Subject: Operator board for our chillers

Hello,

We build recirculating chillers for chip-making tools and need a display and keypad board behind the front panel, 2,000 a year. Operators read four lines of sixteen characters, also in dim light, and use seven keys, three lamps and a buzzer. The controller sits elsewhere.

The panel is tooled. Its four studs, tapped M3, stand on 85 x 140 mm (wide x high) and seat on the board's front face, 17.5 mm behind the overlay. From the lower left stud, in mm right/up:
- display centre 45/103.5, in a window of 82 x 45
- keys 13.6/5, 13.6/19, 54.8/5, 54.8/19, 86.3/12, 86.3/35, 86.3/57
- lamps 27.5/37.6, 27.5/50.6, 27.5/63.6

Keys and lamps must end within 1 mm of the overlay, the display within 2 mm. The recess is 110 x 165 mm and starts 10 mm left of and below that stud.

A 40-way ribbon with an IEC 60603-13 socket plugs in from behind, with up to 60 N. Five volts come from below on a two-way JST VH plug, 3.96 mm pitch. Draw at most 0.35 A, and let no short on the board hold our supply down. Keys should click below 3 N. Under a firm 10 N finger the board may give 2 mm. The air is dry, 0 to 50 °C.

Display makers have dropped modules on us before. We want a display that can be made again from drawings and catalogue parts. In an emergency a common 16 x 4 module must fit instead (87 x 60 mm, 2.5 mm holes on 82 x 55, 16 pins at 2.54 mm).

Service changes whole boards, but resets the contrast from above with a small cross-head driver. Some chillers will later need three more lamps and four isolated outputs, on the same bare board.

We aim at 45 euros a board and at most 3,000 euros for tools.

Regards

# The design

**What the panel fixes**

The panel sets where studs, keys, lamps and display stand, and one depth: 17.5 mm from the board's front face to the overlay. The design problem is to bring keys, lamps and display up to that plane cheaply. There are two load cases: 10 N on the key farthest from a stud, and 60 N on the ribbon header from behind.

**Filling 17.5 mm of depth**

1. *One carrier board, with the display on a second board above it.* The carrier is 100 x 150 x 1.6 mm FR4 with two copper sides. The alternative is to build the display straight onto the carrier. Its frame would then end 9.2 mm up, 8.3 mm short of the overlay, and no common module could replace it. It would also make the whole 15,000 mm² a four-layer board, where the display needs only 87 x 60 = 5,220 mm².

2. *Display height.* Posts hold the boards 5 mm apart. The frame ends at 5 + 1.6 + 9.2 = 15.8 mm, which is 1.7 mm behind the overlay.

3. *Long keys instead of a raised key board.* Catalogue 6 x 6 mm switches come with stems that end 17 mm above the board. Short switches on a raised board would need supports and a connector of their own. The dome clicks at 1.6 N after 0.25 mm.

4. *Lamps on spacers.* A 5 mm lamp stands 8.6 mm high, so an 8 mm nylon spacer brings it to 16.6 mm. Light guides of our own would need a mould. The spacer has four equal grooves and two like ends, so it cannot be fitted wrongly.

**Holding the display without screws**

5. *Four soldered brass posts.* Spacers with screws at both ends would take 12 pieces; the posts are four. Service changes whole boards, so the display need not come off easily. Each post has a 3 mm body, a 2.4 mm shank swaged into the carrier and a 2 mm pin in the display's 2.5 mm hole. That leaves 0.25 mm of radial play for four holes to drop on together.

6. *Post strength.* Without the stiffener at the ribbon header I estimate up to 225 N mm on the worst post when the ribbon is pushed home, still to be tested; with it the board bends less. The solid 2.4 mm section then sees 225 / (π × 2.4³ / 32) = 166 MPa, against a yield of about 300. The 2 mm pin, if the same moment reaches it, sees 225 / (π × 2³ / 32) = 286 MPa, too close for an estimate. So the posts' strength isn't shown until the moment with the stiffener is worked out.

**A display that can be made again**

7. *Own board and frame, bought glass.* A complete module is simpler to buy, but it repeats the supply problem. We draw the display's board and its steel bezel, and buy the glass, contact strips, backlight and chips. Outline, fixing holes and pins follow the common module, which stays the fallback.

8. *Elastomer strips to the glass.* Sixteen characters of five dots make 80 columns, and two rows of eight dots make 16 commons. Each long edge serves two rows, so it has 96 contacts, at 0.7 mm. Soldering 192 such pins is slow and risky; two strips need no solder. Each is 8.1 mm high when free and is squeezed to 7.14 mm, or 12%. At a modulus of about 1.5 MPa it presses with 72 × 2.8 × 1.5 × 0.12 = 36 N.

9. *Bezel.* It is 0.46 mm steel. Two beads, sunk 0.5 mm, press directly over the strips, so the glass is not bent. Six hooks pass the board's slots, are twisted 25 degrees and carry 12 N each. They reach 2 mm into the 5 mm gap behind the board.

10. *Alignment.* The end walls of the backlight's housing hold glass and strips lengthwise, with 0.1 mm of play at each end. That is small against the 0.7 mm pitch.

**Cables, contrast and spare places**

11. Both cable headers sit on the rear. The ribbon header faces backwards. The power header has side entry, and its pins end 0.1 mm inside the bottom edge, so nothing overhangs. Beside the ribbon header a steel stiffener stands on edge, 1 mm lower than the header's rim. Three tabs are soldered into the board, and two ears lie under the chiller's left screws, which must be 1.5 mm longer for it; the chiller maker has yet to accept that. No track may run under the ears.

12. The 20 kilohm contrast trimmer stands by the top edge with its slot facing up, 4.7 mm off the board, where a driver reaches it.

13. The carrier is also drilled for three more lamps, a quad optocoupler with its terminals, and a varistor. Later models need no new bare board.

**Five volts, and a short**

14. Leaving out the fuse's drop, the backlight takes (5 − 4.2) / 4.7 = 0.17 A through its resistor, the buzzer 0.03, three lamps 0.03 and the rest about 0.01: 0.24 A. A time-lag 400 mA fuse carries that. With about 0.55 ohm in the fuse, a shorted backlight draws 5 / (4.7 + 0.55) = 0.95 A, which opens the fusible resistor or the fuse.

**Making 2,000 a year on 3,000 euros of tools**

- Carrier: drilled, plated, etched, masked and routed. The electrical parts on the front all have leads, so one solder wave joins them.
- Posts: brass C260, turned complete in one chucking so that both shoulders run true, then tinned.
- Display board: four-layer FR4 with gilt contacts; the controller and segment drivers (not modelled) are reflowed on its rear.
- Bezel: steel DC01, turret punched and beaded, folded on a brake, nickel plated. A press tool would not pay at this number. The corners stay open, so nothing is welded.
- Stiffener: 1.5 mm steel DC01, turret punched, both ears folded in one stroke of the brake, then tinned.
- Bought: glass, strips, backlight, chips, switches, lamps, spacers, buzzer, trimmer, fuse, resistor, capacitor and headers.

**Order of assembly**

1. Swage the posts into the bare carrier, over an anvil that holds them square.
2. Fit resistor, fuse, trimmer, buzzer, capacitor and switches; then the lamps, each with its spacer already on; then the display header.
3. Wave solder, with a peelable mask over the holes of the rear headers and the stiffener.
4. Fit the two rear headers and the stiffener and solder them by hand.
5. Build the display aside: backlight, strips, glass, bezel. Press the bezel down in a jig, light every dot, then twist the hooks.
6. Lower the display onto posts and header. Solder the posts first, so the header's joints carry no strain.
7. Set the contrast and test every dot, key and lamp and the buzzer.

**Against the brief**

- Keys, buzzer, backlight: met. Lamps: met if the controller limits their current to 10 mA each, which the chiller maker must confirm; the carrier has no resistors for them.
- Four lines of sixteen characters: to be tested, once the display's board is fully routed.
- Stud pattern and panel positions: met; the holes stand on 85 x 140 mm, and display, keys and lamps at the panel's dimensions.
- Window: met; the bezel is 79.2 x 42.4 mm, with at least 1.3 mm free on each side when centred.
- Distance to the overlay: keys 0.5 mm and display 1.7, met at nominal sizes; lamps 0.9, with only 0.1 to spare, to be tested.
- Recess: met for the board itself, 100 x 150 mm. The mated power plug reaches past the bottom edge, behind the board; its room there is to be tested.
- Both plugs: met in their interfaces, a 40-way IEC 60603-13 header and a two-way JST VH header at 3.96 mm.
- 60 N on the ribbon: bend met by calculation; strength to be tested. Without the stiffener, a strip half the board's width would see 60 × 34 × 106 / (140 × 21.3) = 73 MPa, before its holes raise that, where FR4 breaks near 400. But it would bend about 5.4 mm at the header, so the stems would meet the overlay. The stiffener's web, 1.5 x 7.5 mm, bends 60 × 34² × 106² / (3 × 200,000 × 52.7 × 140) = 0.18 mm, under the keys' 0.5 mm. The keys stand on its far side, where the board's tilt at the header takes them back from the overlay.
- 0.35 A: met by calculation. At 5.25 V, with 0.17 V lost in the fuse and a backlight 0.2 V low, the backlight takes (5.25 − 0.17 − 4.0) / 4.7 = 0.23 A and the whole board 0.30, with the lamps at 10 mA each.
- Short circuit: to be tested behind the fuse; missed for the short track between power header and fuse, which nothing protects. Before release a second fuse must go into the chiller's 5 V lead, at the supply end; its drop dims the backlight a little. That lead is the chiller maker's, who has to agree to it, and the fuse's rating must be worked out from what the supply can give into a short.
- Click below 3 N: met, 1.6 N nominal.
- 2 mm under 10 N: to be tested. The same half-width strip gives 10 × 57² × 83² / (3 × 20,000 × 17.1 × 140) = 1.6 mm.
- 0 to 50 °C: to be tested, above all the contrast.
- Common module: met in outline, holes and pins, for modules that stand less than 5 mm behind their board's rear and 10.9 mm before its front. Below 8.9 mm there, they miss the 2 mm to the overlay, so the module must be chosen by that height.
- Display made again from drawings: missed so far. A few connections on its board are still to be routed, and the chips' pin numbers and packages must be checked against their data sheets. The glass must be ordered with its contacts in our order, so it may not be a plain catalogue part. It therefore needs a drawing of its own before release, from which any glass maker can work; the masks for it count against the 3,000 euros. The dots, their conductors to the contacts and the drive voltage have to be worked out for it.
- Contrast from above: met. The useful range is only about 10 degrees of the trimmer's 260, so setting it is touchy. A trimmer of lower value must spread it; the value is still to be worked out.
- Later lamps and outputs: met, as drilled places.
- 45 euros and 3,000 for tools: not costed, and to be settled by quotes before release. The two-layer carrier, screwless posts, catalogue parts and punched bezel serve them.

Three changes named above are not yet in the model: it still lacks the second fuse in the chiller's 5 V lead, the glass's own drawing and the lower-value trimmer.

Two more points stay open. The bezel's beads lie 0.8 mm from the bends, nearer than good practice; if a trial fold distorts them, they must be narrowed. And the backlight's resistor reaches its full 0.25 W with a high supply and a low-voltage backlight; a 0.5 W fusible type must replace it, which the model doesn't have yet.

design.py (build123d, millimetres) builds the pieces and their assembly, and ends with product, the parts list, where each made piece names the folder of its shop programs. Its other words: bodies: what moves as one, the first standing still; joins: how the copies of a body hold; joints: a tree, each at 0 in the pose drawn; holds_by: the pair that keeps a setting, or hand, or load; stops: copies that meet at the end of a range; order: each copy with the way it comes from, and how far; show: about six seconds of the product at work; stands: false if it is held, hung or bolted down; mounted: what a wall, door or bench holds; set: formed after fitting; part_of: the larger machine; in_place: wound, tied or threaded where it sits; yearly: how many are made in a year; spec: the ratings, loads, sizes and flows of such a product.

FILE: design.py
"""Display and keypad board of a chiller. Each piece is drawn in the board's frame: x to the right, y up, z out of the front."""
from math import radians, tan

from build123d import *


PITCH = 2.54
ON = (Align.CENTER, Align.CENTER, Align.MIN)
UNDER = (Align.CENTER, Align.CENTER, Align.MAX)

# Carrier board; its origin is the middle of the bottom edge, on the rear face
BOARD_W, BOARD_H, BOARD_T = 100, 150, 1.6
MOUNT_D = 3.5  # for the chiller's four M3 screws
MOUNTS = [(x, y) for y in (5, 145) for x in (-45, 40)]
TAIL = BOARD_T + 1.4  # leads are clipped 1.4 behind the board
WIRE_D, THIN_WIRE_D = 0.6, 0.5

# Display, to the common 87 x 60 outline of 16 x 4 characters; its sizes count from its middle and from the front face of its board
LCD_AT = (0, 108.5)
LCD_W, LCD_H, LCD_T = 87, 60, 1.6
LCD_FIX_X, LCD_FIX_Y, LCD_FIX_D = 41, 27.5, 2.5
LCD_PINS, LCD_PIN_1, LCD_PIN_D = 16, -33.7, 1
LCD_PIN_X = [LCD_PIN_1 + i * PITCH for i in range(LCD_PINS)]
LCD_FIXINGS = [(i * LCD_FIX_X, j * LCD_FIX_Y) for j in (-1, 1) for i in (-1, 1)]
LCD_LANDS = {side: [(x, side * LCD_FIX_Y) for x in LCD_PIN_X] for side in (1, -1)}
CONTACTS, CONTACT_PITCH = 96, 0.7  # under each strip: 16 commons, then 80 segments
CONTACT_X = [(i - (CONTACTS - 1) / 2) * CONTACT_PITCH for i in range(CONTACTS)]
VIA_D, VIA_Y = 0.4, (21.9, 22.7)
FIELD_VIAS = {i: (CONTACT_X[i], -VIA_Y[(i + shift) % 2])  # two fields of the lower contacts have their vias outside the bezel
              for field, shift in ((range(16, 39), 0), (range(58, 85), 1)) for i in field}
BEZEL_W, BEZEL_H, BEZEL_Z, BEZEL_T, BEND_R = 79.2, 42.4, 9.2, 0.46, 0.46
WALL_LONG, WALL_SHORT, LIP_Z = 74.4, 36.2, 2.8
WALL_GAP = 0.2  # the walls stand clear of the tracks
WINDOW_W, WINDOW_H, CORNER_R = 62.4, 25.4, 1
BEAD_L, BEAD_W, BEAD_Y, BEAD_DEEP = 71.4, 2, 18.5, 0.5
NOTCH_X, NOTCH_W, NOTCH_IN, NOTCH_DOWN, NOTCH_R = 25.3, 2, 1.1, 1.8, 0.5
TAB_PITCH, SLOT_L, SLOT_W = 31, 6.2, 1.8
TAB_X = (-TAB_PITCH, 0, TAB_PITCH)
SLOTS = [(x, j * BEZEL_H / 2) for j in (-1, 1) for x in TAB_X]
TAB_W, TAB_H, TAB_NECK, TAB_TWIST = 5.6, 2, 2, 25  # hooks; those of the two walls point opposite ways
NECK_X = (TAB_NECK - TAB_W) / 2
TABS = [Rot(0, 0, turn) * Pos(x + NECK_X, (BEZEL_H - BEZEL_T) / 2) for turn in (0, 180) for x in TAB_X]
PANE_L, PANE_T, FRONT_PANE_W, REAR_PANE_W = 72, 1.1, 40.8, 34  # the front pane's ledges carry the contacts
LEDGE_Z = BEZEL_Z - BEZEL_T - BEAD_DEEP - PANE_T
STRIP_W, STRIP_H = 2.8, 8.1  # an elastomer strip under each bead, at its free height: it is squeezed 12%
LIGHT_Z = 5.5  # the backlight lies under the rear pane, between the strips, taped to the board
NEST_WALL, NEST_PLAY = 1, 0.1  # the ends of its housing hold glass and strips in line with the contacts
LIGHT_TAB_X, LIGHT_TAB_W, LIGHT_TAB_T = 43, 23, 1
LIGHT_PIN_X, LIGHT_PIN_Y, LIGHT_PAD_Y = 41.6, 6.5, 3
LIGHT_PINS = [(LIGHT_PIN_X, j * LIGHT_PIN_Y) for j in (1, -1)]

# Display post and the solder on it
POST_D, POST_L = 3, 5
POST_PIN_D, POST_PIN_L, POST_CHAMFER = 2, 2.2, 0.2  # the pin that is soldered into the display
SHANK_D, SHANK_L, SHANK_HOLE_D, SHANK_CHAMFER = 2.4, 2.5, 2.5, 0.1  # the shank that is swaged into the carrier
HOLLOW_D, HOLLOW_L, DRILL_POINT, RIM_D, RIM_T = 1.7, 1.1, 118, 3.2, 0.35  # its hollow end and the rim rolled from it
HOLLOW_TIP = HOLLOW_D / 2 / tan(radians(DRILL_POINT / 2))
POSTS = [(LCD_AT[0] + x, LCD_AT[1] + y) for x, y in LCD_FIXINGS]
DOME_D, DOME_Z = 3.9, 1.4
FILLET_Z, FILLET_FOOT = 1.3, 0.5

# Headers
PIN_SQ = 0.64
CN2_AT, CN2_PIN_Z = (0, LCD_AT[1] + LCD_FIX_Y), 8.6
CN1_ROWS, CN1_LEFT, CN1_LOW = 20, -45, 15
CN1_AT = (CN1_LEFT + PITCH / 2, CN1_LOW + (CN1_ROWS - 1) * PITCH / 2)
CN1_W, CN1_L = 8.8, 58.4
CN1_Z, CN1_FLOOR, CN1_WALL, CN1_KEY = 9, 2.5, 1.15, 4.5  # shroud for an IEC 60603-13 socket
CN3_AT, CN3_PITCH, CN3_SQ = (25, 15), 3.96, 1.14
CN3_W, CN3_Z, CN3_AXIS, CN3_REACH = 7.9, 6.8, 4.8, 14.9  # side entry for a JST VH crimp housing
CN3_WAFER_Y, CN3_WAFER_T = -4, 3.2
LOCK_W, LOCK_L, LOCK_T, BARB_L, BARB_Z = 5.5, 9.4, 0.9, 2, 1.7

# Stiffener on the rear, beside the host header: a web on edge, with an ear under each of the chiller's two left screws
BAR_AT, BAR_T, BAR_Z, BAR_BEND_R = (-37.75, BOARD_H / 2), 1.5, 8, 1.5
BAR_GAP = 0.5  # the web stands clear of the tracks
EAR_L, EAR_W, EAR_RELIEF = 12, 8, 1
EARS = [(BAR_AT[0] - x, y - BAR_AT[1]) for x, y in MOUNTS[::2]]  # seen from behind
BAR_TABS, BAR_HOLE_D = [(0, CN1_AT[1] - BAR_AT[1] + i * 22) for i in (-1, 0, 1)], 2.3

# Keys
KEYS = [(41.3, 17), (9.8, 24), (9.8, 10), (-31.4, 24), (-31.4, 10), (41.3, 62), (41.3, 40)]
KEY_SQ, KEY_BASE_Z, KEY_COVER_T, KEY_Z = 6, 3.3, 0.3, 17
KEY_LEGS = [(x, y) for y in (2.25, -2.25) for x in (-3.25, 3.25)]
STUD_PITCH, STUD_D, STUD_HEAD_D = 4.3, 0.8, 1.2
STEM_ROOT_D, STEM_TIP_D = 3.5, 3
STEM_FLANGE_D, STEM_FLANGE_T, KEY_TRAVEL = 4.4, 0.8, 0.25

# Lamps
LAMP_Y = (68.6, 55.6, 42.6)
LAMPS = [(-17.5, y) for y in LAMP_Y]
SPARE_LAMPS = [(23.7, y) for y in LAMP_Y]
LAMP_D, LAMP_Z, LAMP_RIM_D, LAMP_RIM_T, LAMP_LEAD = 5, 8.6, 5.8, 1, 0.5
SPACER_D, SPACER_L, GROOVE_W = 5, 8, 1
LEAD_WEB, CUP_D, CUP_DEEP = 2, 3.8, 1  # web between opposite grooves, and a cup for the resin under the lamp's rim

# Other parts
BUZZER_AT, BUZZER_D, BUZZER_Z, BUZZER_PITCH, BUZZER_PORT = (4.7, 68.6), 12, 7.5, 7.6, 2.3
CAP_AT, CAP_D, CAP_Z, CAP_PITCH = (-43, 73), 8, 11.5, 3.5
CAP_TOP_D, CAP_SLEEVE, CAP_CRIMP_Z = 5.6, 0.15, 2
FUSE_AT, FUSE_PITCH, FUSE_L, FUSE_D, FUSE_CAP_D, FUSE_CAP_L = (31, 37.5), 25, 21, 4.7, 5.2, 6
FUSE_END_D, FUSE_END_L = 5.4, 2.4  # outer caps, which carry the leads
RES_AT, RES_PITCH, RES_L, RES_D, RES_AXIS = (12.5, 143.5), 4 * PITCH, 3.4, 1.8, 1.1
TRIM_AT, TRIM_SQ, TRIM_Z, TRIM_AXIS = (27, 142.5), 7, 8, 4.7
TRIM_PINS = [(-PITCH, -PITCH / 2), (0, PITCH / 2), (PITCH, -PITCH / 2)]
TRIM_SEAM_Y, TRIM_TICKS, TRIM_TICK_R = -2, 11, 2.4
ROTOR_D, ROTOR_L, TRIM_TURN = 3.4, 2.5, 260
TRIM_SET = 12  # degrees from the grounded stop, for 4.3 V across the glass


def row(count, pitch, y=0):
    return [((i - (count - 1) / 2) * pitch, y) for i in range(count)]


# Lead holes: reference -> (place, drill, holes from that place in the order of their pin numbers)
LEADS = {
    "CN1": (CN1_AT, 1.0, [(x, y) for y, _ in row(CN1_ROWS, PITCH) for x, _ in row(2, PITCH)]),
    "CN2": (CN2_AT, LCD_PIN_D, [(x, 0) for x in LCD_PIN_X]),
    "CN3": (CN3_AT, 1.7, row(2, CN3_PITCH)[::-1]),
    "BZ1": (BUZZER_AT, 0.9, row(2, BUZZER_PITCH)),
    "C1": (CAP_AT, 0.9, row(2, CAP_PITCH)),
    "F1": (FUSE_AT, 0.9, [(0, -FUSE_PITCH / 2), (0, FUSE_PITCH / 2)]),
    "R1": (RES_AT, 0.9, row(2, RES_PITCH)),
    "RV1": (TRIM_AT, 0.9, TRIM_PINS),
    **{f"SW{n}": (at, 1.0, KEY_LEGS) for n, at in enumerate(KEYS, 1)},
    **{f"D{n}": (at, 0.9, row(2, PITCH)) for n, at in enumerate(LAMPS + SPARE_LAMPS, 1)},
    **{f"H{n}": (at, SHANK_HOLE_D, [(0, 0)]) for n, at in enumerate(POSTS, 1)},
    "ST1": (BAR_AT, BAR_HOLE_D, BAR_TABS),
    # places left empty on this model: quad optocoupler, its terminals in two pitches, varistor
    "PC1": ((-10.6, 25.2), 0.8, row(8, PITCH, 1.5 * PITCH)[::-1] + row(8, PITCH, -1.5 * PITCH)),
    "CN4": ((-8, 15), 1.7, row(5, CN3_PITCH)),
    "CN5": ((-8.4, 10.6), 0.9, row(5, 2.5)),
    "ZNR1": ((25.5, 20.3), 0.9, row(2, 5)[::-1]),
}


def holes(ref):
    (x, y), _, pins = LEADS[ref]
    return [(x + u, y + v) for u, v in pins]


def make_carrier_board():
    with BuildPart() as board:
        with BuildSketch():
            Rectangle(BOARD_W, BOARD_H, align=(Align.CENTER, Align.MIN))
            with Locations(*MOUNTS):
                Circle(MOUNT_D / 2, mode=Mode.SUBTRACT)
            for ref, (_, drill, _) in LEADS.items():
                with Locations(*holes(ref)):
                    Circle(drill / 2, mode=Mode.SUBTRACT)
        extrude(amount=BOARD_T)
    return board.part


def make_display_post(swaged=True):
    """The shoulder and the rolled rim grip the carrier between them; the display lies on the other shoulder."""
    with BuildPart() as post:
        Cylinder(POST_PIN_D / 2, POST_L + POST_PIN_L, align=ON)
        chamfer(post.edges().sort_by(Axis.Z)[-1], POST_CHAMFER)
        Cylinder(POST_D / 2, POST_L, align=ON)
        Cylinder(SHANK_D / 2, BOARD_T if swaged else SHANK_L, align=UNDER)
        if swaged:
            with Locations((0, 0, -BOARD_T)):
                Cylinder(RIM_D / 2, RIM_T, align=UNDER)
        chamfer(post.edges().sort_by(Axis.Z)[0], SHANK_CHAMFER)
        with Locations((0, 0, HOLLOW_L - SHANK_L)):
            Cylinder(HOLLOW_D / 2, HOLLOW_L, align=UNDER, mode=Mode.SUBTRACT)
            Cone(HOLLOW_D / 2, 0, HOLLOW_TIP, align=ON, mode=Mode.SUBTRACT)
    return post.part


def make_display_board():
    with BuildPart() as board:
        with BuildSketch():
            Rectangle(LCD_W, LCD_H)
            with Locations(*LCD_FIXINGS):
                Circle(LCD_FIX_D / 2, mode=Mode.SUBTRACT)
            with Locations(*LCD_LANDS[1], *LCD_LANDS[-1], *LIGHT_PINS):
                Circle(LCD_PIN_D / 2, mode=Mode.SUBTRACT)
            with Locations(*SLOTS):
                SlotOverall(SLOT_L, SLOT_W, mode=Mode.SUBTRACT)
            with Locations(*FIELD_VIAS.values()):
                Circle(VIA_D / 2, mode=Mode.SUBTRACT)
        extrude(amount=LCD_T)
    return board.part


def make_tab(twist):
    with BuildPart() as tab:
        for share in (0, 0.5, 1):
            with BuildSketch(Plane.XY.offset(WALL_GAP - share * (WALL_GAP + LCD_T))):
                Rectangle(TAB_NECK, BEZEL_T, rotation=-share * twist)
        loft()
        with Locations(Rot(0, 0, -twist) * Pos(-NECK_X, 0, -LCD_T)):
            Box(TAB_W, BEZEL_T, TAB_H, align=UNDER)
    return tab.part


def make_display_bezel(twist=TAB_TWIST):
    with BuildPart() as bezel:
        for plane, span, length in ((Plane.YZ, BEZEL_H, WALL_LONG), (Plane.XZ, BEZEL_W, WALL_SHORT)):
            with BuildSketch(plane) as channel:
                with Locations((0, WALL_GAP)):
                    Rectangle(span, BEZEL_Z - WALL_GAP, align=ON[1:])
                Rectangle(span - 2 * BEZEL_T, BEZEL_Z - BEZEL_T, align=ON[1:], mode=Mode.SUBTRACT)
                fillet(channel.vertices().group_by(Axis.Y)[1], BEND_R)
                fillet(channel.vertices().group_by(Axis.Y)[-1], BEND_R + BEZEL_T)
            extrude(amount=length / 2, both=True)
        fillet(bezel.edges().filter_by(Axis.Z).group_by(Axis.Z)[-1], CORNER_R)
        with Locations((BEZEL_W / 2, 0, 0)):  # the right wall is a lip, over the backlight's tab
            Box(3 * BEZEL_T, WALL_SHORT, BEZEL_Z - LIP_Z, align=ON, mode=Mode.SUBTRACT)
        with BuildSketch(Plane.XY.offset(BEZEL_Z)):
            RectangleRounded(WINDOW_W, WINDOW_H, CORNER_R)
        extrude(amount=-BEZEL_T, mode=Mode.SUBTRACT)
        for z, mode in ((BEZEL_Z - BEZEL_T, Mode.ADD), (BEZEL_Z, Mode.SUBTRACT)):  # two sunk beads press the glass onto the strips
            with BuildSketch(Plane.XY.offset(z)):
                with GridLocations(0, 2 * BEAD_Y, 1, 2):
                    SlotOverall(BEAD_L, BEAD_W)
            extrude(amount=-BEAD_DEEP, taper=45, mode=mode)
        for side in (-1, 1):
            with BuildSketch(Plane.XZ.offset(side * BEZEL_H / 2)):
                with Locations(*row(2, 2 * NOTCH_X, BEZEL_Z)):
                    RectangleRounded(NOTCH_W, 2 * NOTCH_DOWN, NOTCH_R)
            extrude(amount=-side * NOTCH_IN, mode=Mode.SUBTRACT)
        with Locations(*TABS):  # six tabs pass through the board's slots and are twisted behind it
            add(make_tab(twist))
    return bezel.part


def make_header_stiffener():
    """The ears lie on the board; the soldered tabs hold the board back when the ribbon is pushed home."""
    with BuildPart() as bar:
        for x, y in EARS:
            with BuildSketch(Plane.XZ.offset(-y)) as ear:
                with Locations((-BAR_T / 2, 0)):
                    Rectangle(EAR_L, BAR_Z, align=(Align.MIN, Align.MIN))
                with Locations((BAR_T / 2, BAR_T)):
                    Rectangle(EAR_L, BAR_Z, align=(Align.MIN, Align.MIN), mode=Mode.SUBTRACT)
                fillet(ear.vertices().group_by(Axis.Y)[1].sort_by(Axis.X)[:1], BAR_BEND_R)
                fillet(ear.vertices().group_by(Axis.X)[0].sort_by(Axis.Y)[:1], BAR_BEND_R + BAR_T)
            extrude(amount=EAR_W / 2, both=True)
            with Locations((x, y, 0)):
                Cylinder(MOUNT_D / 2, BAR_T, align=ON, mode=Mode.SUBTRACT)
        span = EARS[1][1] - EARS[0][1]
        with Locations((0, 0, BAR_Z)):  # the web's foot is cut free of the ears' bends
            Box(BAR_T, span, BAR_Z - BAR_BEND_R - BAR_T, align=UNDER)
            Box(BAR_T, span - EAR_W - 2 * EAR_RELIEF, BAR_Z - BAR_GAP, align=UNDER)
        with Locations(*[(x, y, BAR_GAP) for x, y in BAR_TABS]):
            Box(BAR_T, BAR_T, BAR_GAP + TAIL, align=UNDER)
    return bar.part


# The display's bought parts are drawn by their outsides only


def make_display_glass():
    with BuildPart() as cell:
        Box(PANE_L, FRONT_PANE_W, PANE_T, align=ON)
        Box(PANE_L, REAR_PANE_W, PANE_T, align=UNDER)
    return cell.part


def make_display_strip():
    with BuildPart() as strip:
        Box(PANE_L, STRIP_W, STRIP_H)
    return strip.part


def make_display_backlight():
    with BuildPart() as light:
        Box(PANE_L + 2 * NEST_PLAY, REAR_PANE_W, LIGHT_Z, align=ON)
        with Locations(*row(2, PANE_L + 2 * NEST_PLAY + NEST_WALL)):
            Box(NEST_WALL, 2 * BEAD_Y + STRIP_W, LEDGE_Z, align=ON)
        Box(LIGHT_TAB_X, LIGHT_TAB_W, LIGHT_TAB_T, align=(Align.MIN, Align.CENTER, Align.MIN))
        with Locations(*[(LIGHT_PIN_X, j * LIGHT_PAD_Y, LIGHT_TAB_T) for j in (-1, 1)]):
            Box(2, 3.2, 0.1, align=ON)
        with Locations(*[(x, y, LIGHT_TAB_T) for x, y in LIGHT_PINS]):
            Cone(0.7, 0.3, 0.7, align=ON)
            Cylinder(0.4, LIGHT_TAB_T + TAIL, align=UNDER)
    return light.part


# Solder on the posts and the three headers; the other joints are listed but not drawn


def make_post_solder():
    with BuildPart() as dome:
        with BuildSketch(Plane.XZ):
            with BuildLine():
                RadiusArc((0, DOME_Z), (DOME_D / 2, 0), DOME_D)
                Polyline((DOME_D / 2, 0), (0, 0), (0, DOME_Z))
            make_face()
        revolve(axis=Axis.Z)
        Cylinder(LCD_FIX_D / 2, LCD_T, align=UNDER)
        add(Pos(0, 0, -LCD_T - POST_L) * make_display_post(), mode=Mode.SUBTRACT)
    return dome.part


def make_pin_solder(side):
    with BuildPart() as cone:
        Cone(side / 2 + FILLET_FOOT, side * 0.8, FILLET_Z, align=ON)
        Box(side, side, FILLET_Z, align=ON, mode=Mode.SUBTRACT)
    return cone.part


# Bought parts, from the face of the carrier that they sit on


def make_header_strip():
    with BuildPart() as strip:
        with BuildSketch():
            with Locations(*LEADS["CN2"][2]):
                RectangleRounded(PITCH, PITCH, 0.4)
                Rectangle(PIN_SQ, PIN_SQ, mode=Mode.SUBTRACT)
        extrude(amount=PITCH)
    return strip.part


def make_pin(side, height):
    with BuildPart() as pin:
        with Locations((0, 0, -TAIL)):
            Box(side, side, height + TAIL, align=ON)
        chamfer(pin.edges().filter_by(Axis.Z, reverse=True), side / 4)
    return pin.part


def make_host_header():
    with BuildPart() as shroud:
        Box(CN1_W, CN1_L, CN1_Z, align=ON)
        with Locations((0, 0, CN1_FLOOR)):
            Box(CN1_W - 2 * CN1_WALL, CN1_L - 2 * CN1_WALL, CN1_Z, align=ON, mode=Mode.SUBTRACT)
            Box(CN1_W, CN1_KEY, CN1_Z, align=(Align.MIN, Align.CENTER, Align.MIN), mode=Mode.SUBTRACT)
        with Locations(*LEADS["CN1"][2]):
            Box(PIN_SQ, PIN_SQ, CN1_FLOOR, align=ON, mode=Mode.SUBTRACT)
    return shroud.part


def make_power_pin():
    with BuildPart() as pin:
        with Locations((0, 0, -TAIL)):
            Box(CN3_SQ, CN3_SQ, TAIL + CN3_AXIS + CN3_SQ / 2, align=ON)
        with Locations((0, 0, CN3_AXIS)):
            Box(CN3_SQ, CN3_REACH, CN3_SQ, align=(Align.CENTER, Align.MAX, Align.CENTER))
    return pin.part


def make_power_header():
    with BuildPart() as wafer:
        with Locations((0, CN3_WAFER_Y, 0)):
            Box(CN3_W, CN3_WAFER_T, CN3_Z, align=(Align.CENTER, Align.MAX, Align.MIN))
        with BuildSketch(Plane.YZ):  # the lock wall, with the ramp that the plug's latch rides over
            with Locations((CN3_WAFER_Y, CN3_Z)):
                Polygon((0, 0), (0, LOCK_T), (BARB_L - LOCK_L, LOCK_T), (BARB_L - LOCK_L, BARB_Z), (-LOCK_L, LOCK_T), (-LOCK_L, 0),
                        align=None)
        extrude(amount=LOCK_W / 2, both=True)
        with Locations(*LEADS["CN3"][2]):
            add(make_power_pin(), mode=Mode.SUBTRACT)
    return wafer.part


def make_key_base():
    with BuildPart() as base:
        with BuildSketch():
            RectangleRounded(KEY_SQ, KEY_SQ, 0.3)
        extrude(amount=KEY_BASE_Z)
        with Locations((0, 0, KEY_BASE_Z)):
            Hole(STEM_FLANGE_D / 2 + 0.05, STEM_FLANGE_T + KEY_TRAVEL)
            with GridLocations(STUD_PITCH, STUD_PITCH, 2, 2):
                Cylinder(STUD_D / 2, KEY_COVER_T, align=ON)
                with Locations((0, 0, KEY_COVER_T)):
                    Cone(STUD_HEAD_D / 2, STUD_D / 2, 0.4, align=ON)
        with Locations(*[(x, y, -TAIL) for x, y in KEY_LEGS]):
            Box(0.55, 0.7, TAIL + KEY_BASE_Z / 2, align=ON)
    return base.part


def make_key_cover():
    with BuildPart() as cover:
        with BuildSketch():
            RectangleRounded(KEY_SQ, KEY_SQ, 0.3)
            Circle(STEM_ROOT_D / 2 + 0.05, mode=Mode.SUBTRACT)
            with GridLocations(STUD_PITCH, STUD_PITCH, 2, 2):
                Circle(STUD_D / 2, mode=Mode.SUBTRACT)
        extrude(amount=KEY_COVER_T)
    return cover.part


def make_key_stem():
    with BuildPart() as stem:
        Cone(STEM_ROOT_D / 2, STEM_TIP_D / 2, KEY_Z - KEY_BASE_Z, align=ON)
        fillet(stem.edges().sort_by(Axis.Z)[-1], 0.25)
        Cylinder(STEM_FLANGE_D / 2, STEM_FLANGE_T, align=UNDER)
    return stem.part


def make_lamp():
    with BuildPart() as lamp:
        Cylinder(LAMP_D / 2, LAMP_Z - LAMP_D / 2, align=ON)
        with Locations((0, 0, LAMP_Z - LAMP_D / 2)):
            Sphere(LAMP_D / 2)
        Cylinder(LAMP_RIM_D / 2, LAMP_RIM_T, align=ON)
        with Locations((-LAMP_D / 2 - 0.1, 0)):  # a flat on the rim marks the cathode
            Box(1, LAMP_RIM_D, LAMP_RIM_T, align=(Align.MAX, Align.CENTER, Align.MIN), mode=Mode.SUBTRACT)
        with Locations(*LEADS["D1"][2]):
            Box(LAMP_LEAD, LAMP_LEAD, SPACER_L + TAIL, align=UNDER)
    return lamp.part


def make_lamp_spacer():
    """The lamp's leads lie in either pair of grooves, and both ends are alike."""
    with BuildPart() as spacer:
        with BuildSketch():
            Circle(SPACER_D / 2)
            with PolarLocations(LEAD_WEB / 2, 4):
                RectangleRounded(SPACER_D, GROOVE_W, 0.25, align=(Align.MIN, Align.CENTER), mode=Mode.SUBTRACT)
        extrude(amount=SPACER_L)
        with Locations((0, 0, 0), (0, 0, SPACER_L)):
            Cylinder(CUP_D / 2, 2 * CUP_DEEP, mode=Mode.SUBTRACT)
    return spacer.part


def make_buzzer():
    with BuildPart() as buzzer:
        Cylinder(BUZZER_D / 2, BUZZER_Z, align=ON)
        fillet(buzzer.edges().sort_by(Axis.Z)[-1], 0.3)
        with Locations((0, 0, BUZZER_Z)):
            Hole(BUZZER_PORT / 2, 3)
            with Locations((-BUZZER_PITCH / 2, 0)):  # dimple over the plus pin
                Hole(1.4, 0.3)
        with Locations(*LEADS["BZ1"][2]):
            Cylinder(WIRE_D / 2, TAIL, align=UNDER)
    return buzzer.part


def make_can(radius, low, high):
    with BuildPart() as can:
        with Locations((0, 0, low)):
            Cylinder(radius, high - low, align=ON)
        fillet(can.edges().filter_by(GeomType.CIRCLE), 0.7 - low)
        with Locations((0, 0, CAP_CRIMP_Z)):  # crimp over the rubber seal
            Torus(CAP_D / 2 + 0.5, 0.8 + low, mode=Mode.SUBTRACT)
    return can.part


def make_capacitor():
    with BuildPart() as capacitor:
        add(make_can(CAP_D / 2 - CAP_SLEEVE, CAP_SLEEVE, CAP_Z - CAP_SLEEVE))
        with Locations((0, 0, CAP_Z - CAP_SLEEVE)):  # scored vent
            with PolarLocations(0, 2, angular_range=180):
                Box(CAP_TOP_D, 0.25, 0.3, mode=Mode.SUBTRACT)
        with Locations(*[(x, y, CAP_SLEEVE) for x, y in LEADS["C1"][2]]):
            Cylinder(WIRE_D / 2, TAIL + CAP_SLEEVE, align=UNDER)
    return capacitor.part


def make_capacitor_sleeve():
    with BuildPart() as sleeve:
        add(make_can(CAP_D / 2, 0, CAP_Z))
        add(make_can(CAP_D / 2 - CAP_SLEEVE, CAP_SLEEVE, CAP_Z - CAP_SLEEVE), mode=Mode.SUBTRACT)
        Hole(CAP_TOP_D / 2)
    return sleeve.part


def make_lead(start, pitch, height, wire_d):
    """A wire that leaves an axial part at x = start and is bent down into its hole."""
    with BuildPart() as lead:
        with BuildLine(Plane.XZ):
            FilletPolyline((start, height), (pitch / 2, height), (pitch / 2, -TAIL), radius=0.9)
        with BuildSketch(Plane.YZ.offset(start)):
            with Locations((0, height)):
                Circle(wire_d / 2)
        sweep()
    return lead.part


def make_fuse_tube():
    with BuildPart() as tube:
        with Locations((0, 0, FUSE_END_D / 2)):
            Cylinder(FUSE_D / 2, FUSE_L - 1, rotation=(0, 90, 0))
    return tube.part


def make_fuse_cap():
    with BuildPart() as cap:
        for diameter, length in ((FUSE_CAP_D, FUSE_CAP_L), (FUSE_END_D, FUSE_END_L)):
            with Locations(((FUSE_L - length) / 2, 0, FUSE_END_D / 2)):
                Cylinder(diameter / 2, length, rotation=(0, 90, 0))
        fillet(cap.edges().sort_by(Axis.X)[-1], 0.5)
        add(make_fuse_tube(), mode=Mode.SUBTRACT)
        add(make_lead(FUSE_L / 2, FUSE_PITCH, FUSE_END_D / 2, WIRE_D))
    return cap.part


def make_resistor():
    with BuildPart() as body:
        with Locations(*[(x, 0, RES_AXIS) for x, _ in row(2, RES_L * 2 / 3)]):
            Cylinder(RES_D / 2, RES_L / 3, rotation=(0, 90, 0))
        fillet(body.edges().filter_by(GeomType.CIRCLE), 0.4)
        with Locations((0, 0, RES_AXIS)):
            Cylinder(RES_D / 2 - 0.12, RES_L * 2 / 3, rotation=(0, 90, 0))
    return body.part


TRIM_FACE = Plane((0, TRIM_SQ / 2, TRIM_AXIS), x_dir=(-1, 0, 0), z_dir=(0, 1, 0))


def make_trimmer():
    with BuildPart() as case:
        Box(TRIM_SQ, TRIM_SQ, TRIM_Z, align=ON)
        fillet(case.edges().filter_by(Axis.Y).group_by(Axis.Z)[-1], 0.4)
        with Locations(*[(x, TRIM_SQ / 2, TRIM_Z) for x, _ in row(2, TRIM_SQ)]):  # steps in the cover
            Box(1.2, 2, 3.4, mode=Mode.SUBTRACT)
        with Locations(*row(2, TRIM_SQ)):  # recesses at the foot of each side
            Box(0.6, 4, 2, align=ON, mode=Mode.SUBTRACT)
        with Locations((0, TRIM_SEAM_Y, TRIM_Z)):  # seam between cover and base, with three pockets
            Box(6, 0.9, 0.6, mode=Mode.SUBTRACT)
            with Locations(*row(3, PITCH)):
                Box(0.9, 0.9, 2, mode=Mode.SUBTRACT)
        with BuildSketch(TRIM_FACE):
            Circle(ROTOR_D / 2 + 0.05)
        extrude(amount=-ROTOR_L, mode=Mode.SUBTRACT)
        with BuildSketch(TRIM_FACE):
            with PolarLocations(TRIM_TICK_R, TRIM_TICKS, 90 - TRIM_TURN / 2, TRIM_TURN, endpoint=True):
                Rectangle(0.8, 0.25)
            with Locations((-2.4, 2.6)):  # dimple in the cover
                Circle(0.35)
        extrude(amount=-0.15, mode=Mode.SUBTRACT)
        with Locations(*TRIM_PINS):
            Cylinder(THIN_WIRE_D / 2, TAIL, align=UNDER)
    return case.part


def make_trimmer_rotor():
    with BuildPart() as rotor:
        Cylinder(ROTOR_D / 2, ROTOR_L, align=UNDER)
        with PolarLocations(0, 2, 45, 180):
            Box(2.7, 0.6, 1, align=UNDER, mode=Mode.SUBTRACT)
    return rotor.part


# The board stands on its bottom edge, its front face at y = 0
FRONT = Plane.XZ.location
DISPLAY = FRONT * Pos(*LCD_AT, POST_L + LCD_T)


def front(at, z=0):
    return FRONT * Pos(*at, z)


def rear(at):
    return front(at, -BOARD_T) * Rot(0, 180, 0)


if __name__ == "__main__":
    post, spacer, lamp, strip = make_display_post(), make_lamp_spacer(), make_lamp(), make_display_strip()
    post_solder, pin_solder, power_solder = make_post_solder(), make_pin_solder(PIN_SQ), make_pin_solder(CN3_SQ)
    header_pin, host_pin, power_pin = make_pin(PIN_SQ, CN2_PIN_Z), make_pin(PIN_SQ, CN1_Z - 0.5), make_power_pin()
    key_base, key_cover, key_stem = make_key_base(), make_key_cover(), make_key_stem()
    fuse_cap, resistor_lead = make_fuse_cap(), make_lead(RES_L / 2, RES_PITCH, RES_AXIS, THIN_WIRE_D)
    assembly = Compound(children=[
        front((0, 0), -BOARD_T) * make_carrier_board(),  # Carrier board-1
        *[front(at) * post for at in POSTS],  # Display post
        *[front(at) * spacer for at in LAMPS],  # Lamp spacer
        *[front(at, SPACER_L) * lamp for at in LAMPS[::2]],  # Orange LED
        front(LAMPS[1], SPACER_L) * lamp,  # Green LED-1
        DISPLAY * Pos(0, 0, -LCD_T) * make_display_board(),  # Display board-1
        DISPLAY * make_display_bezel(),  # Display bezel-1
        DISPLAY * Pos(0, 0, LEDGE_Z) * make_display_glass(),  # Display glass-1
        DISPLAY * make_display_backlight(),  # Display backlight-1
        *[DISPLAY * Pos(0, j * BEAD_Y, LEDGE_Z / 2) * strip for j in (-1, 1)],  # Display strip
        *[front(at, POST_L + LCD_T) * post_solder for at in POSTS],  # Post solder
        *[front(at, POST_L + LCD_T) * pin_solder for at in holes("CN2")],  # Pin solder
        *[front(at) * pin_solder for at in holes("CN1")],  # Pin solder
        *[front(at) * power_solder for at in holes("CN3")],  # Power solder
        front(CN2_AT) * make_header_strip(),  # Display header-1
        *[front(at) * header_pin for at in holes("CN2")],  # Display header pin
        rear(CN1_AT) * make_host_header(),  # Host header-1
        *[rear(at) * host_pin for at in holes("CN1")],  # Host header pin
        rear(CN3_AT) * make_power_header(),  # Power header-1
        *[rear(at) * power_pin for at in holes("CN3")],  # Power header pin
        rear(BAR_AT) * make_header_stiffener(),  # Header stiffener-1
        *[front(at) * key_base for at in KEYS],  # Key switch
        *[front(at, KEY_BASE_Z) * key_cover for at in KEYS],  # Key cover
        *[front(at, KEY_BASE_Z) * key_stem for at in KEYS],  # Key stem
        front(BUZZER_AT) * make_buzzer(),  # Buzzer-1
        front(CAP_AT) * make_capacitor(),  # Capacitor-1
        front(CAP_AT) * make_capacitor_sleeve(),  # Capacitor sleeve-1
        front(FUSE_AT) * Rot(0, 0, 90) * make_fuse_tube(),  # Fuse-1
        *[front(FUSE_AT) * Rot(0, 0, turn) * fuse_cap for turn in (-90, 90)],  # Fuse cap
        front(RES_AT) * make_resistor(),  # Resistor-1
        *[front(RES_AT) * Rot(0, 0, turn) * resistor_lead for turn in (0, 180)],  # Resistor lead
        front(TRIM_AT) * make_trimmer(),  # Trimmer-1
        front(TRIM_AT) * TRIM_FACE.location * make_trimmer_rotor(),  # Trimmer rotor-1
    ])


def copies(piece, count):
    return [f"{piece}-{n}" for n in range(1, count + 1)]


def unit(name, parts):
    """The parts of one bought unit: piece -> (material, finish)."""
    # each piece goes by its main material: legs, leads, contacts and what is inside are of others
    return {piece: {"bought": name, "material": material, "finish": finish} for piece, (material, finish) in parts.items()}


CARRIER, LCD_BOARD = "Carrier board-1", "Display board-1"
KEY_NUMBERS = range(1, len(KEYS) + 1)
LEDS = ["Orange LED-1", "Green LED-1", "Orange LED-2"]
CN1_PINS, CN2_PINS = copies("Host header pin", 2 * CN1_ROWS), copies("Display header pin", LCD_PINS)
FILLETS = copies("Pin solder", len(CN2_PINS + CN1_PINS))
CN3_PINS, CN3_FILLETS = copies("Power header pin", 2), copies("Power solder", 2)
OUT, BACK = [0, -1, 0], [0, 1, 0]


def put(names, way=OUT, travel=25):
    return {"put": names, "from": way, "travel": travel}


product = {
    "name": "Chiller display and keypad board",
    "yearly": 2000,
    "part_of": "recirculating chiller",
    "stands": False,
    "mounted": [CARRIER],  # at its four corner holes, by screws that belong to the chiller
    "pieces": {
        "Carrier board": {"folder": "carrier_board", "material": "FR4", "finish": "#14a062 plastic"},
        "Display post": {"folder": "display_post", "material": "brass C260", "finish": "tin", "set": True},
        "Display board": {"folder": "display_board", "material": "FR4", "finish": "#149a48 plastic"},
        "Display bezel": {"folder": "display_bezel", "material": "steel DC01", "finish": "nickel", "set": True},
        "Header stiffener": {"folder": "header_stiffener", "material": "steel DC01", "finish": "tin"},
        **unit("STN LCD glass 16 x 4 characters, 72 x 40.8, 1/16 duty, 4.3 V", {"Display glass": ("glass", "#66784e plastic")}),
        **unit("LED array backlight 74 x 40, 4.2 V 1 W", {"Display backlight": ("PC", "white plastic")}),
        **unit("elastomer connector strip 72 x 8.1 x 2.8, 0.1 pitch", {"Display strip": ("silicone", "pink rubber")}),
        **unit("LED spacer 5 x 8 for 5 mm LEDs", {"Lamp spacer": ("PA6 V0", "black plastic")}),
        **unit("pin header 1 x 16, 2.54 pitch", {
            "Display header": ("PBT-GF30 V0", "black plastic"), "Display header pin": ("brass C260", "gold")}),
        **unit("box header 2 x 20, 2.54 pitch, IEC 60603-13", {
            "Host header": ("PBT-GF30 V0", "black plastic"), "Host header pin": ("brass C260", "tin")}),
        **unit("latching header 1 x 2, 3.96 pitch, side entry, 7 A, JST B2PS-VH", {
            "Power header": ("PA6 V0", "white plastic"), "Power header pin": ("brass C260", "tin")}),
        **unit("tactile switch 6 x 6 x 17, 12 V 50 mA, 1.6 N, spring return", {
            "Key switch": ("PA6-GF30", "black plastic"), "Key cover": ("stainless steel 304", "stainless steel"),
            "Key stem": ("PA6-GF30", "black plastic")}),
        **unit("LED 5 mm orange, 2 V 20 mA", {"Orange LED": ("cast epoxy", "#f4600f plastic")}),
        **unit("LED 5 mm green, 2 V 20 mA", {"Green LED": ("cast epoxy", "#5fdc5a plastic")}),
        **unit("magnetic buzzer 12 x 7.5 with oscillator, 5 V 30 mA", {"Buzzer": ("PBT-GF30", "#d6cfb0 plastic")}),
        **unit("electrolytic capacitor 470 uF 16 V, 8 x 11.5", {
            "Capacitor": ("aluminium 1050-H14", "aluminium"), "Capacitor sleeve": ("PET", "black plastic")}),
        # the board draws 0.24 A; a shorted backlight draws 0.95 A, which opens the resistor or the fuse
        **unit("ceramic fuse 5 x 20 with leads, time-lag 400 mA", {
            "Fuse": ("ceramic steatite", "white plastic"), "Fuse cap": ("brass C260", "nickel")}),
        **unit("fusible flameproof film resistor 4.7 ohm 0.25 W, size 0204", {
            "Resistor": ("ceramic Al2O3", "#d9b592 paint"), "Resistor lead": ("copper", "tin")}),
        **unit("cermet trimmer potentiometer 20 kohm, 7 mm, side adjust", {
            "Trimmer": ("PBT-GF30", "#1c36a8 plastic"), "Trimmer rotor": ("PBT-GF30", "#e8c020 plastic")}),
        **unit("solder wire SAC305, 1.0", {"Post solder": ("tin", "tin")}),
        **unit("solder wire SAC305, 0.6", {"Pin solder": ("tin", "tin"), "Power solder": ("tin", "tin")}),
    },
    "bodies": {"board": [CARRIER], "rotor": ["Trimmer rotor-1"], **{f"stem {n}": [f"Key stem-{n}"] for n in KEY_NUMBERS}},
    "joins": [
        *[[post, CARRIER, "stake"] for post in copies("Display post", 4)],
        *[[part, CARRIER, "solder"] for part in [
            *copies("Display post", 4), *copies("Key switch", len(KEYS)), *LEDS, *CN1_PINS, *CN2_PINS, *CN3_PINS,
            *copies("Fuse cap", 2), *copies("Resistor lead", 2), "Buzzer-1", "Capacitor-1", "Trimmer-1", "Header stiffener-1"]],
        *[[f"Post solder-{n}", part, "solder"] for n in range(1, 5) for part in (f"Display post-{n}", LCD_BOARD)],
        *[[cone, pin, "solder"] for cone, pin in zip(FILLETS + CN3_FILLETS, CN2_PINS + CN1_PINS + CN3_PINS)],
        *[[part, LCD_BOARD, "solder"] for part in [*FILLETS[:LCD_PINS], "Display backlight-1"]],
    ],
    "joints": [
        *[{"name": f"key {n}", "type": "slide", "on": "board", "moves": f"stem {n}", "at": [x, -KEY_BASE_Z, y], "axis": BACK,
           "range": [0, KEY_TRAVEL]} for n, (x, y) in enumerate(KEYS, 1)],
        # the wiper spring's friction holds the rotor, and stops inside the case end its turn
        {"name": "contrast", "type": "hinge", "on": "board", "moves": "rotor", "at": [TRIM_AT[0], -TRIM_AXIS, TRIM_AT[1]],
         "axis": [0, 0, 1], "range": [-TRIM_SET, TRIM_TURN - TRIM_SET], "holds_by": ["Trimmer rotor-1", "Trimmer-1"]},
    ],
    "stops": [{"joint": f"key {n}", "at": at, "between": [f"Key stem-{n}", f"{other}-{n}"]}
              for n in KEY_NUMBERS for at, other in ((0, "Key cover"), (KEY_TRAVEL, "Key switch"))],
    "order": [  # "poured" solder is melted on with an iron
        {"put": [CARRIER]},
        put(copies("Display post", 4)),  # swaged on the bare board, over an anvil that holds them square
        put(["Resistor-1", *copies("Resistor lead", 2)]),
        put(["Fuse-1", *copies("Fuse cap", 2)]),
        put(["Trimmer-1", "Trimmer rotor-1"]),
        put(["Buzzer-1"]),
        put(["Capacitor-1", "Capacitor sleeve-1"]),
        *[put([f"Key switch-{n}", f"Key cover-{n}", f"Key stem-{n}"]) for n in KEY_NUMBERS],
        *[{"group": f"lamp {n}", "steps": [{"put": [led]}, put([f"Lamp spacer-{n}"], BACK)]} for n, led in enumerate(LEDS, 1)],
        *[put([f"@lamp {n}"]) for n in range(1, len(LEDS) + 1)],
        put(["Display header-1", *CN2_PINS]),  # then the wave; a peelable mask keeps the holes of the rear parts open
        put(["Host header-1", *CN1_PINS], BACK),
        put(["Power header-1", *CN3_PINS], BACK),
        put(["Header stiffener-1"], BACK),
        {"put": FILLETS[LCD_PINS:] + CN3_FILLETS, "in_place": "poured"},
        {"group": "display", "steps": [
            {"put": [LCD_BOARD]}, put(["Display backlight-1"]), put(copies("Display strip", 2)), put(["Display glass-1"]),
            put(["Display bezel-1"])]},  # a jig presses it down and lights every dot, then its tabs are twisted
        put(["@display"]),
        {"put": copies("Post solder", 4), "in_place": "poured"},
        {"put": FILLETS[:LCD_PINS], "in_place": "poured"},
    ],
    "show": [
        {"light": True, "seconds": 1},
        {"move": {"contrast": TRIM_TURN / 2}, "seconds": 0.8},
        {"move": {"contrast": 0}, "seconds": 1},
        *[{"move": {f"key {n}": to}, "seconds": 0.25} for n in KEY_NUMBERS for to in (KEY_TRAVEL, 0)],
    ],
    "spec": {"volts": 5, "watts": 1.2, "range_c": [0, 50], "size": [BOARD_W, None, BOARD_H], "grams": 140,
             "work": [{"drive": "key 1", "by": "finger", "out": "key 1", "travel": KEY_TRAVEL, "newtons": 1.6}],
             "loads": [{"on": "Key switch-6", "newtons": 10, "way": BACK},  # a firm finger on the key farthest from a screw
                       {"on": "Host header-1", "newtons": 60, "way": OUT}],  # pushing the ribbon socket home
             "mates": [[CARRIER, "holes 85 x 140"], ["Host header-1", "IEC 60603-13 socket 40"], ["Power header-1", "crimp housing 3.96"]]},
}
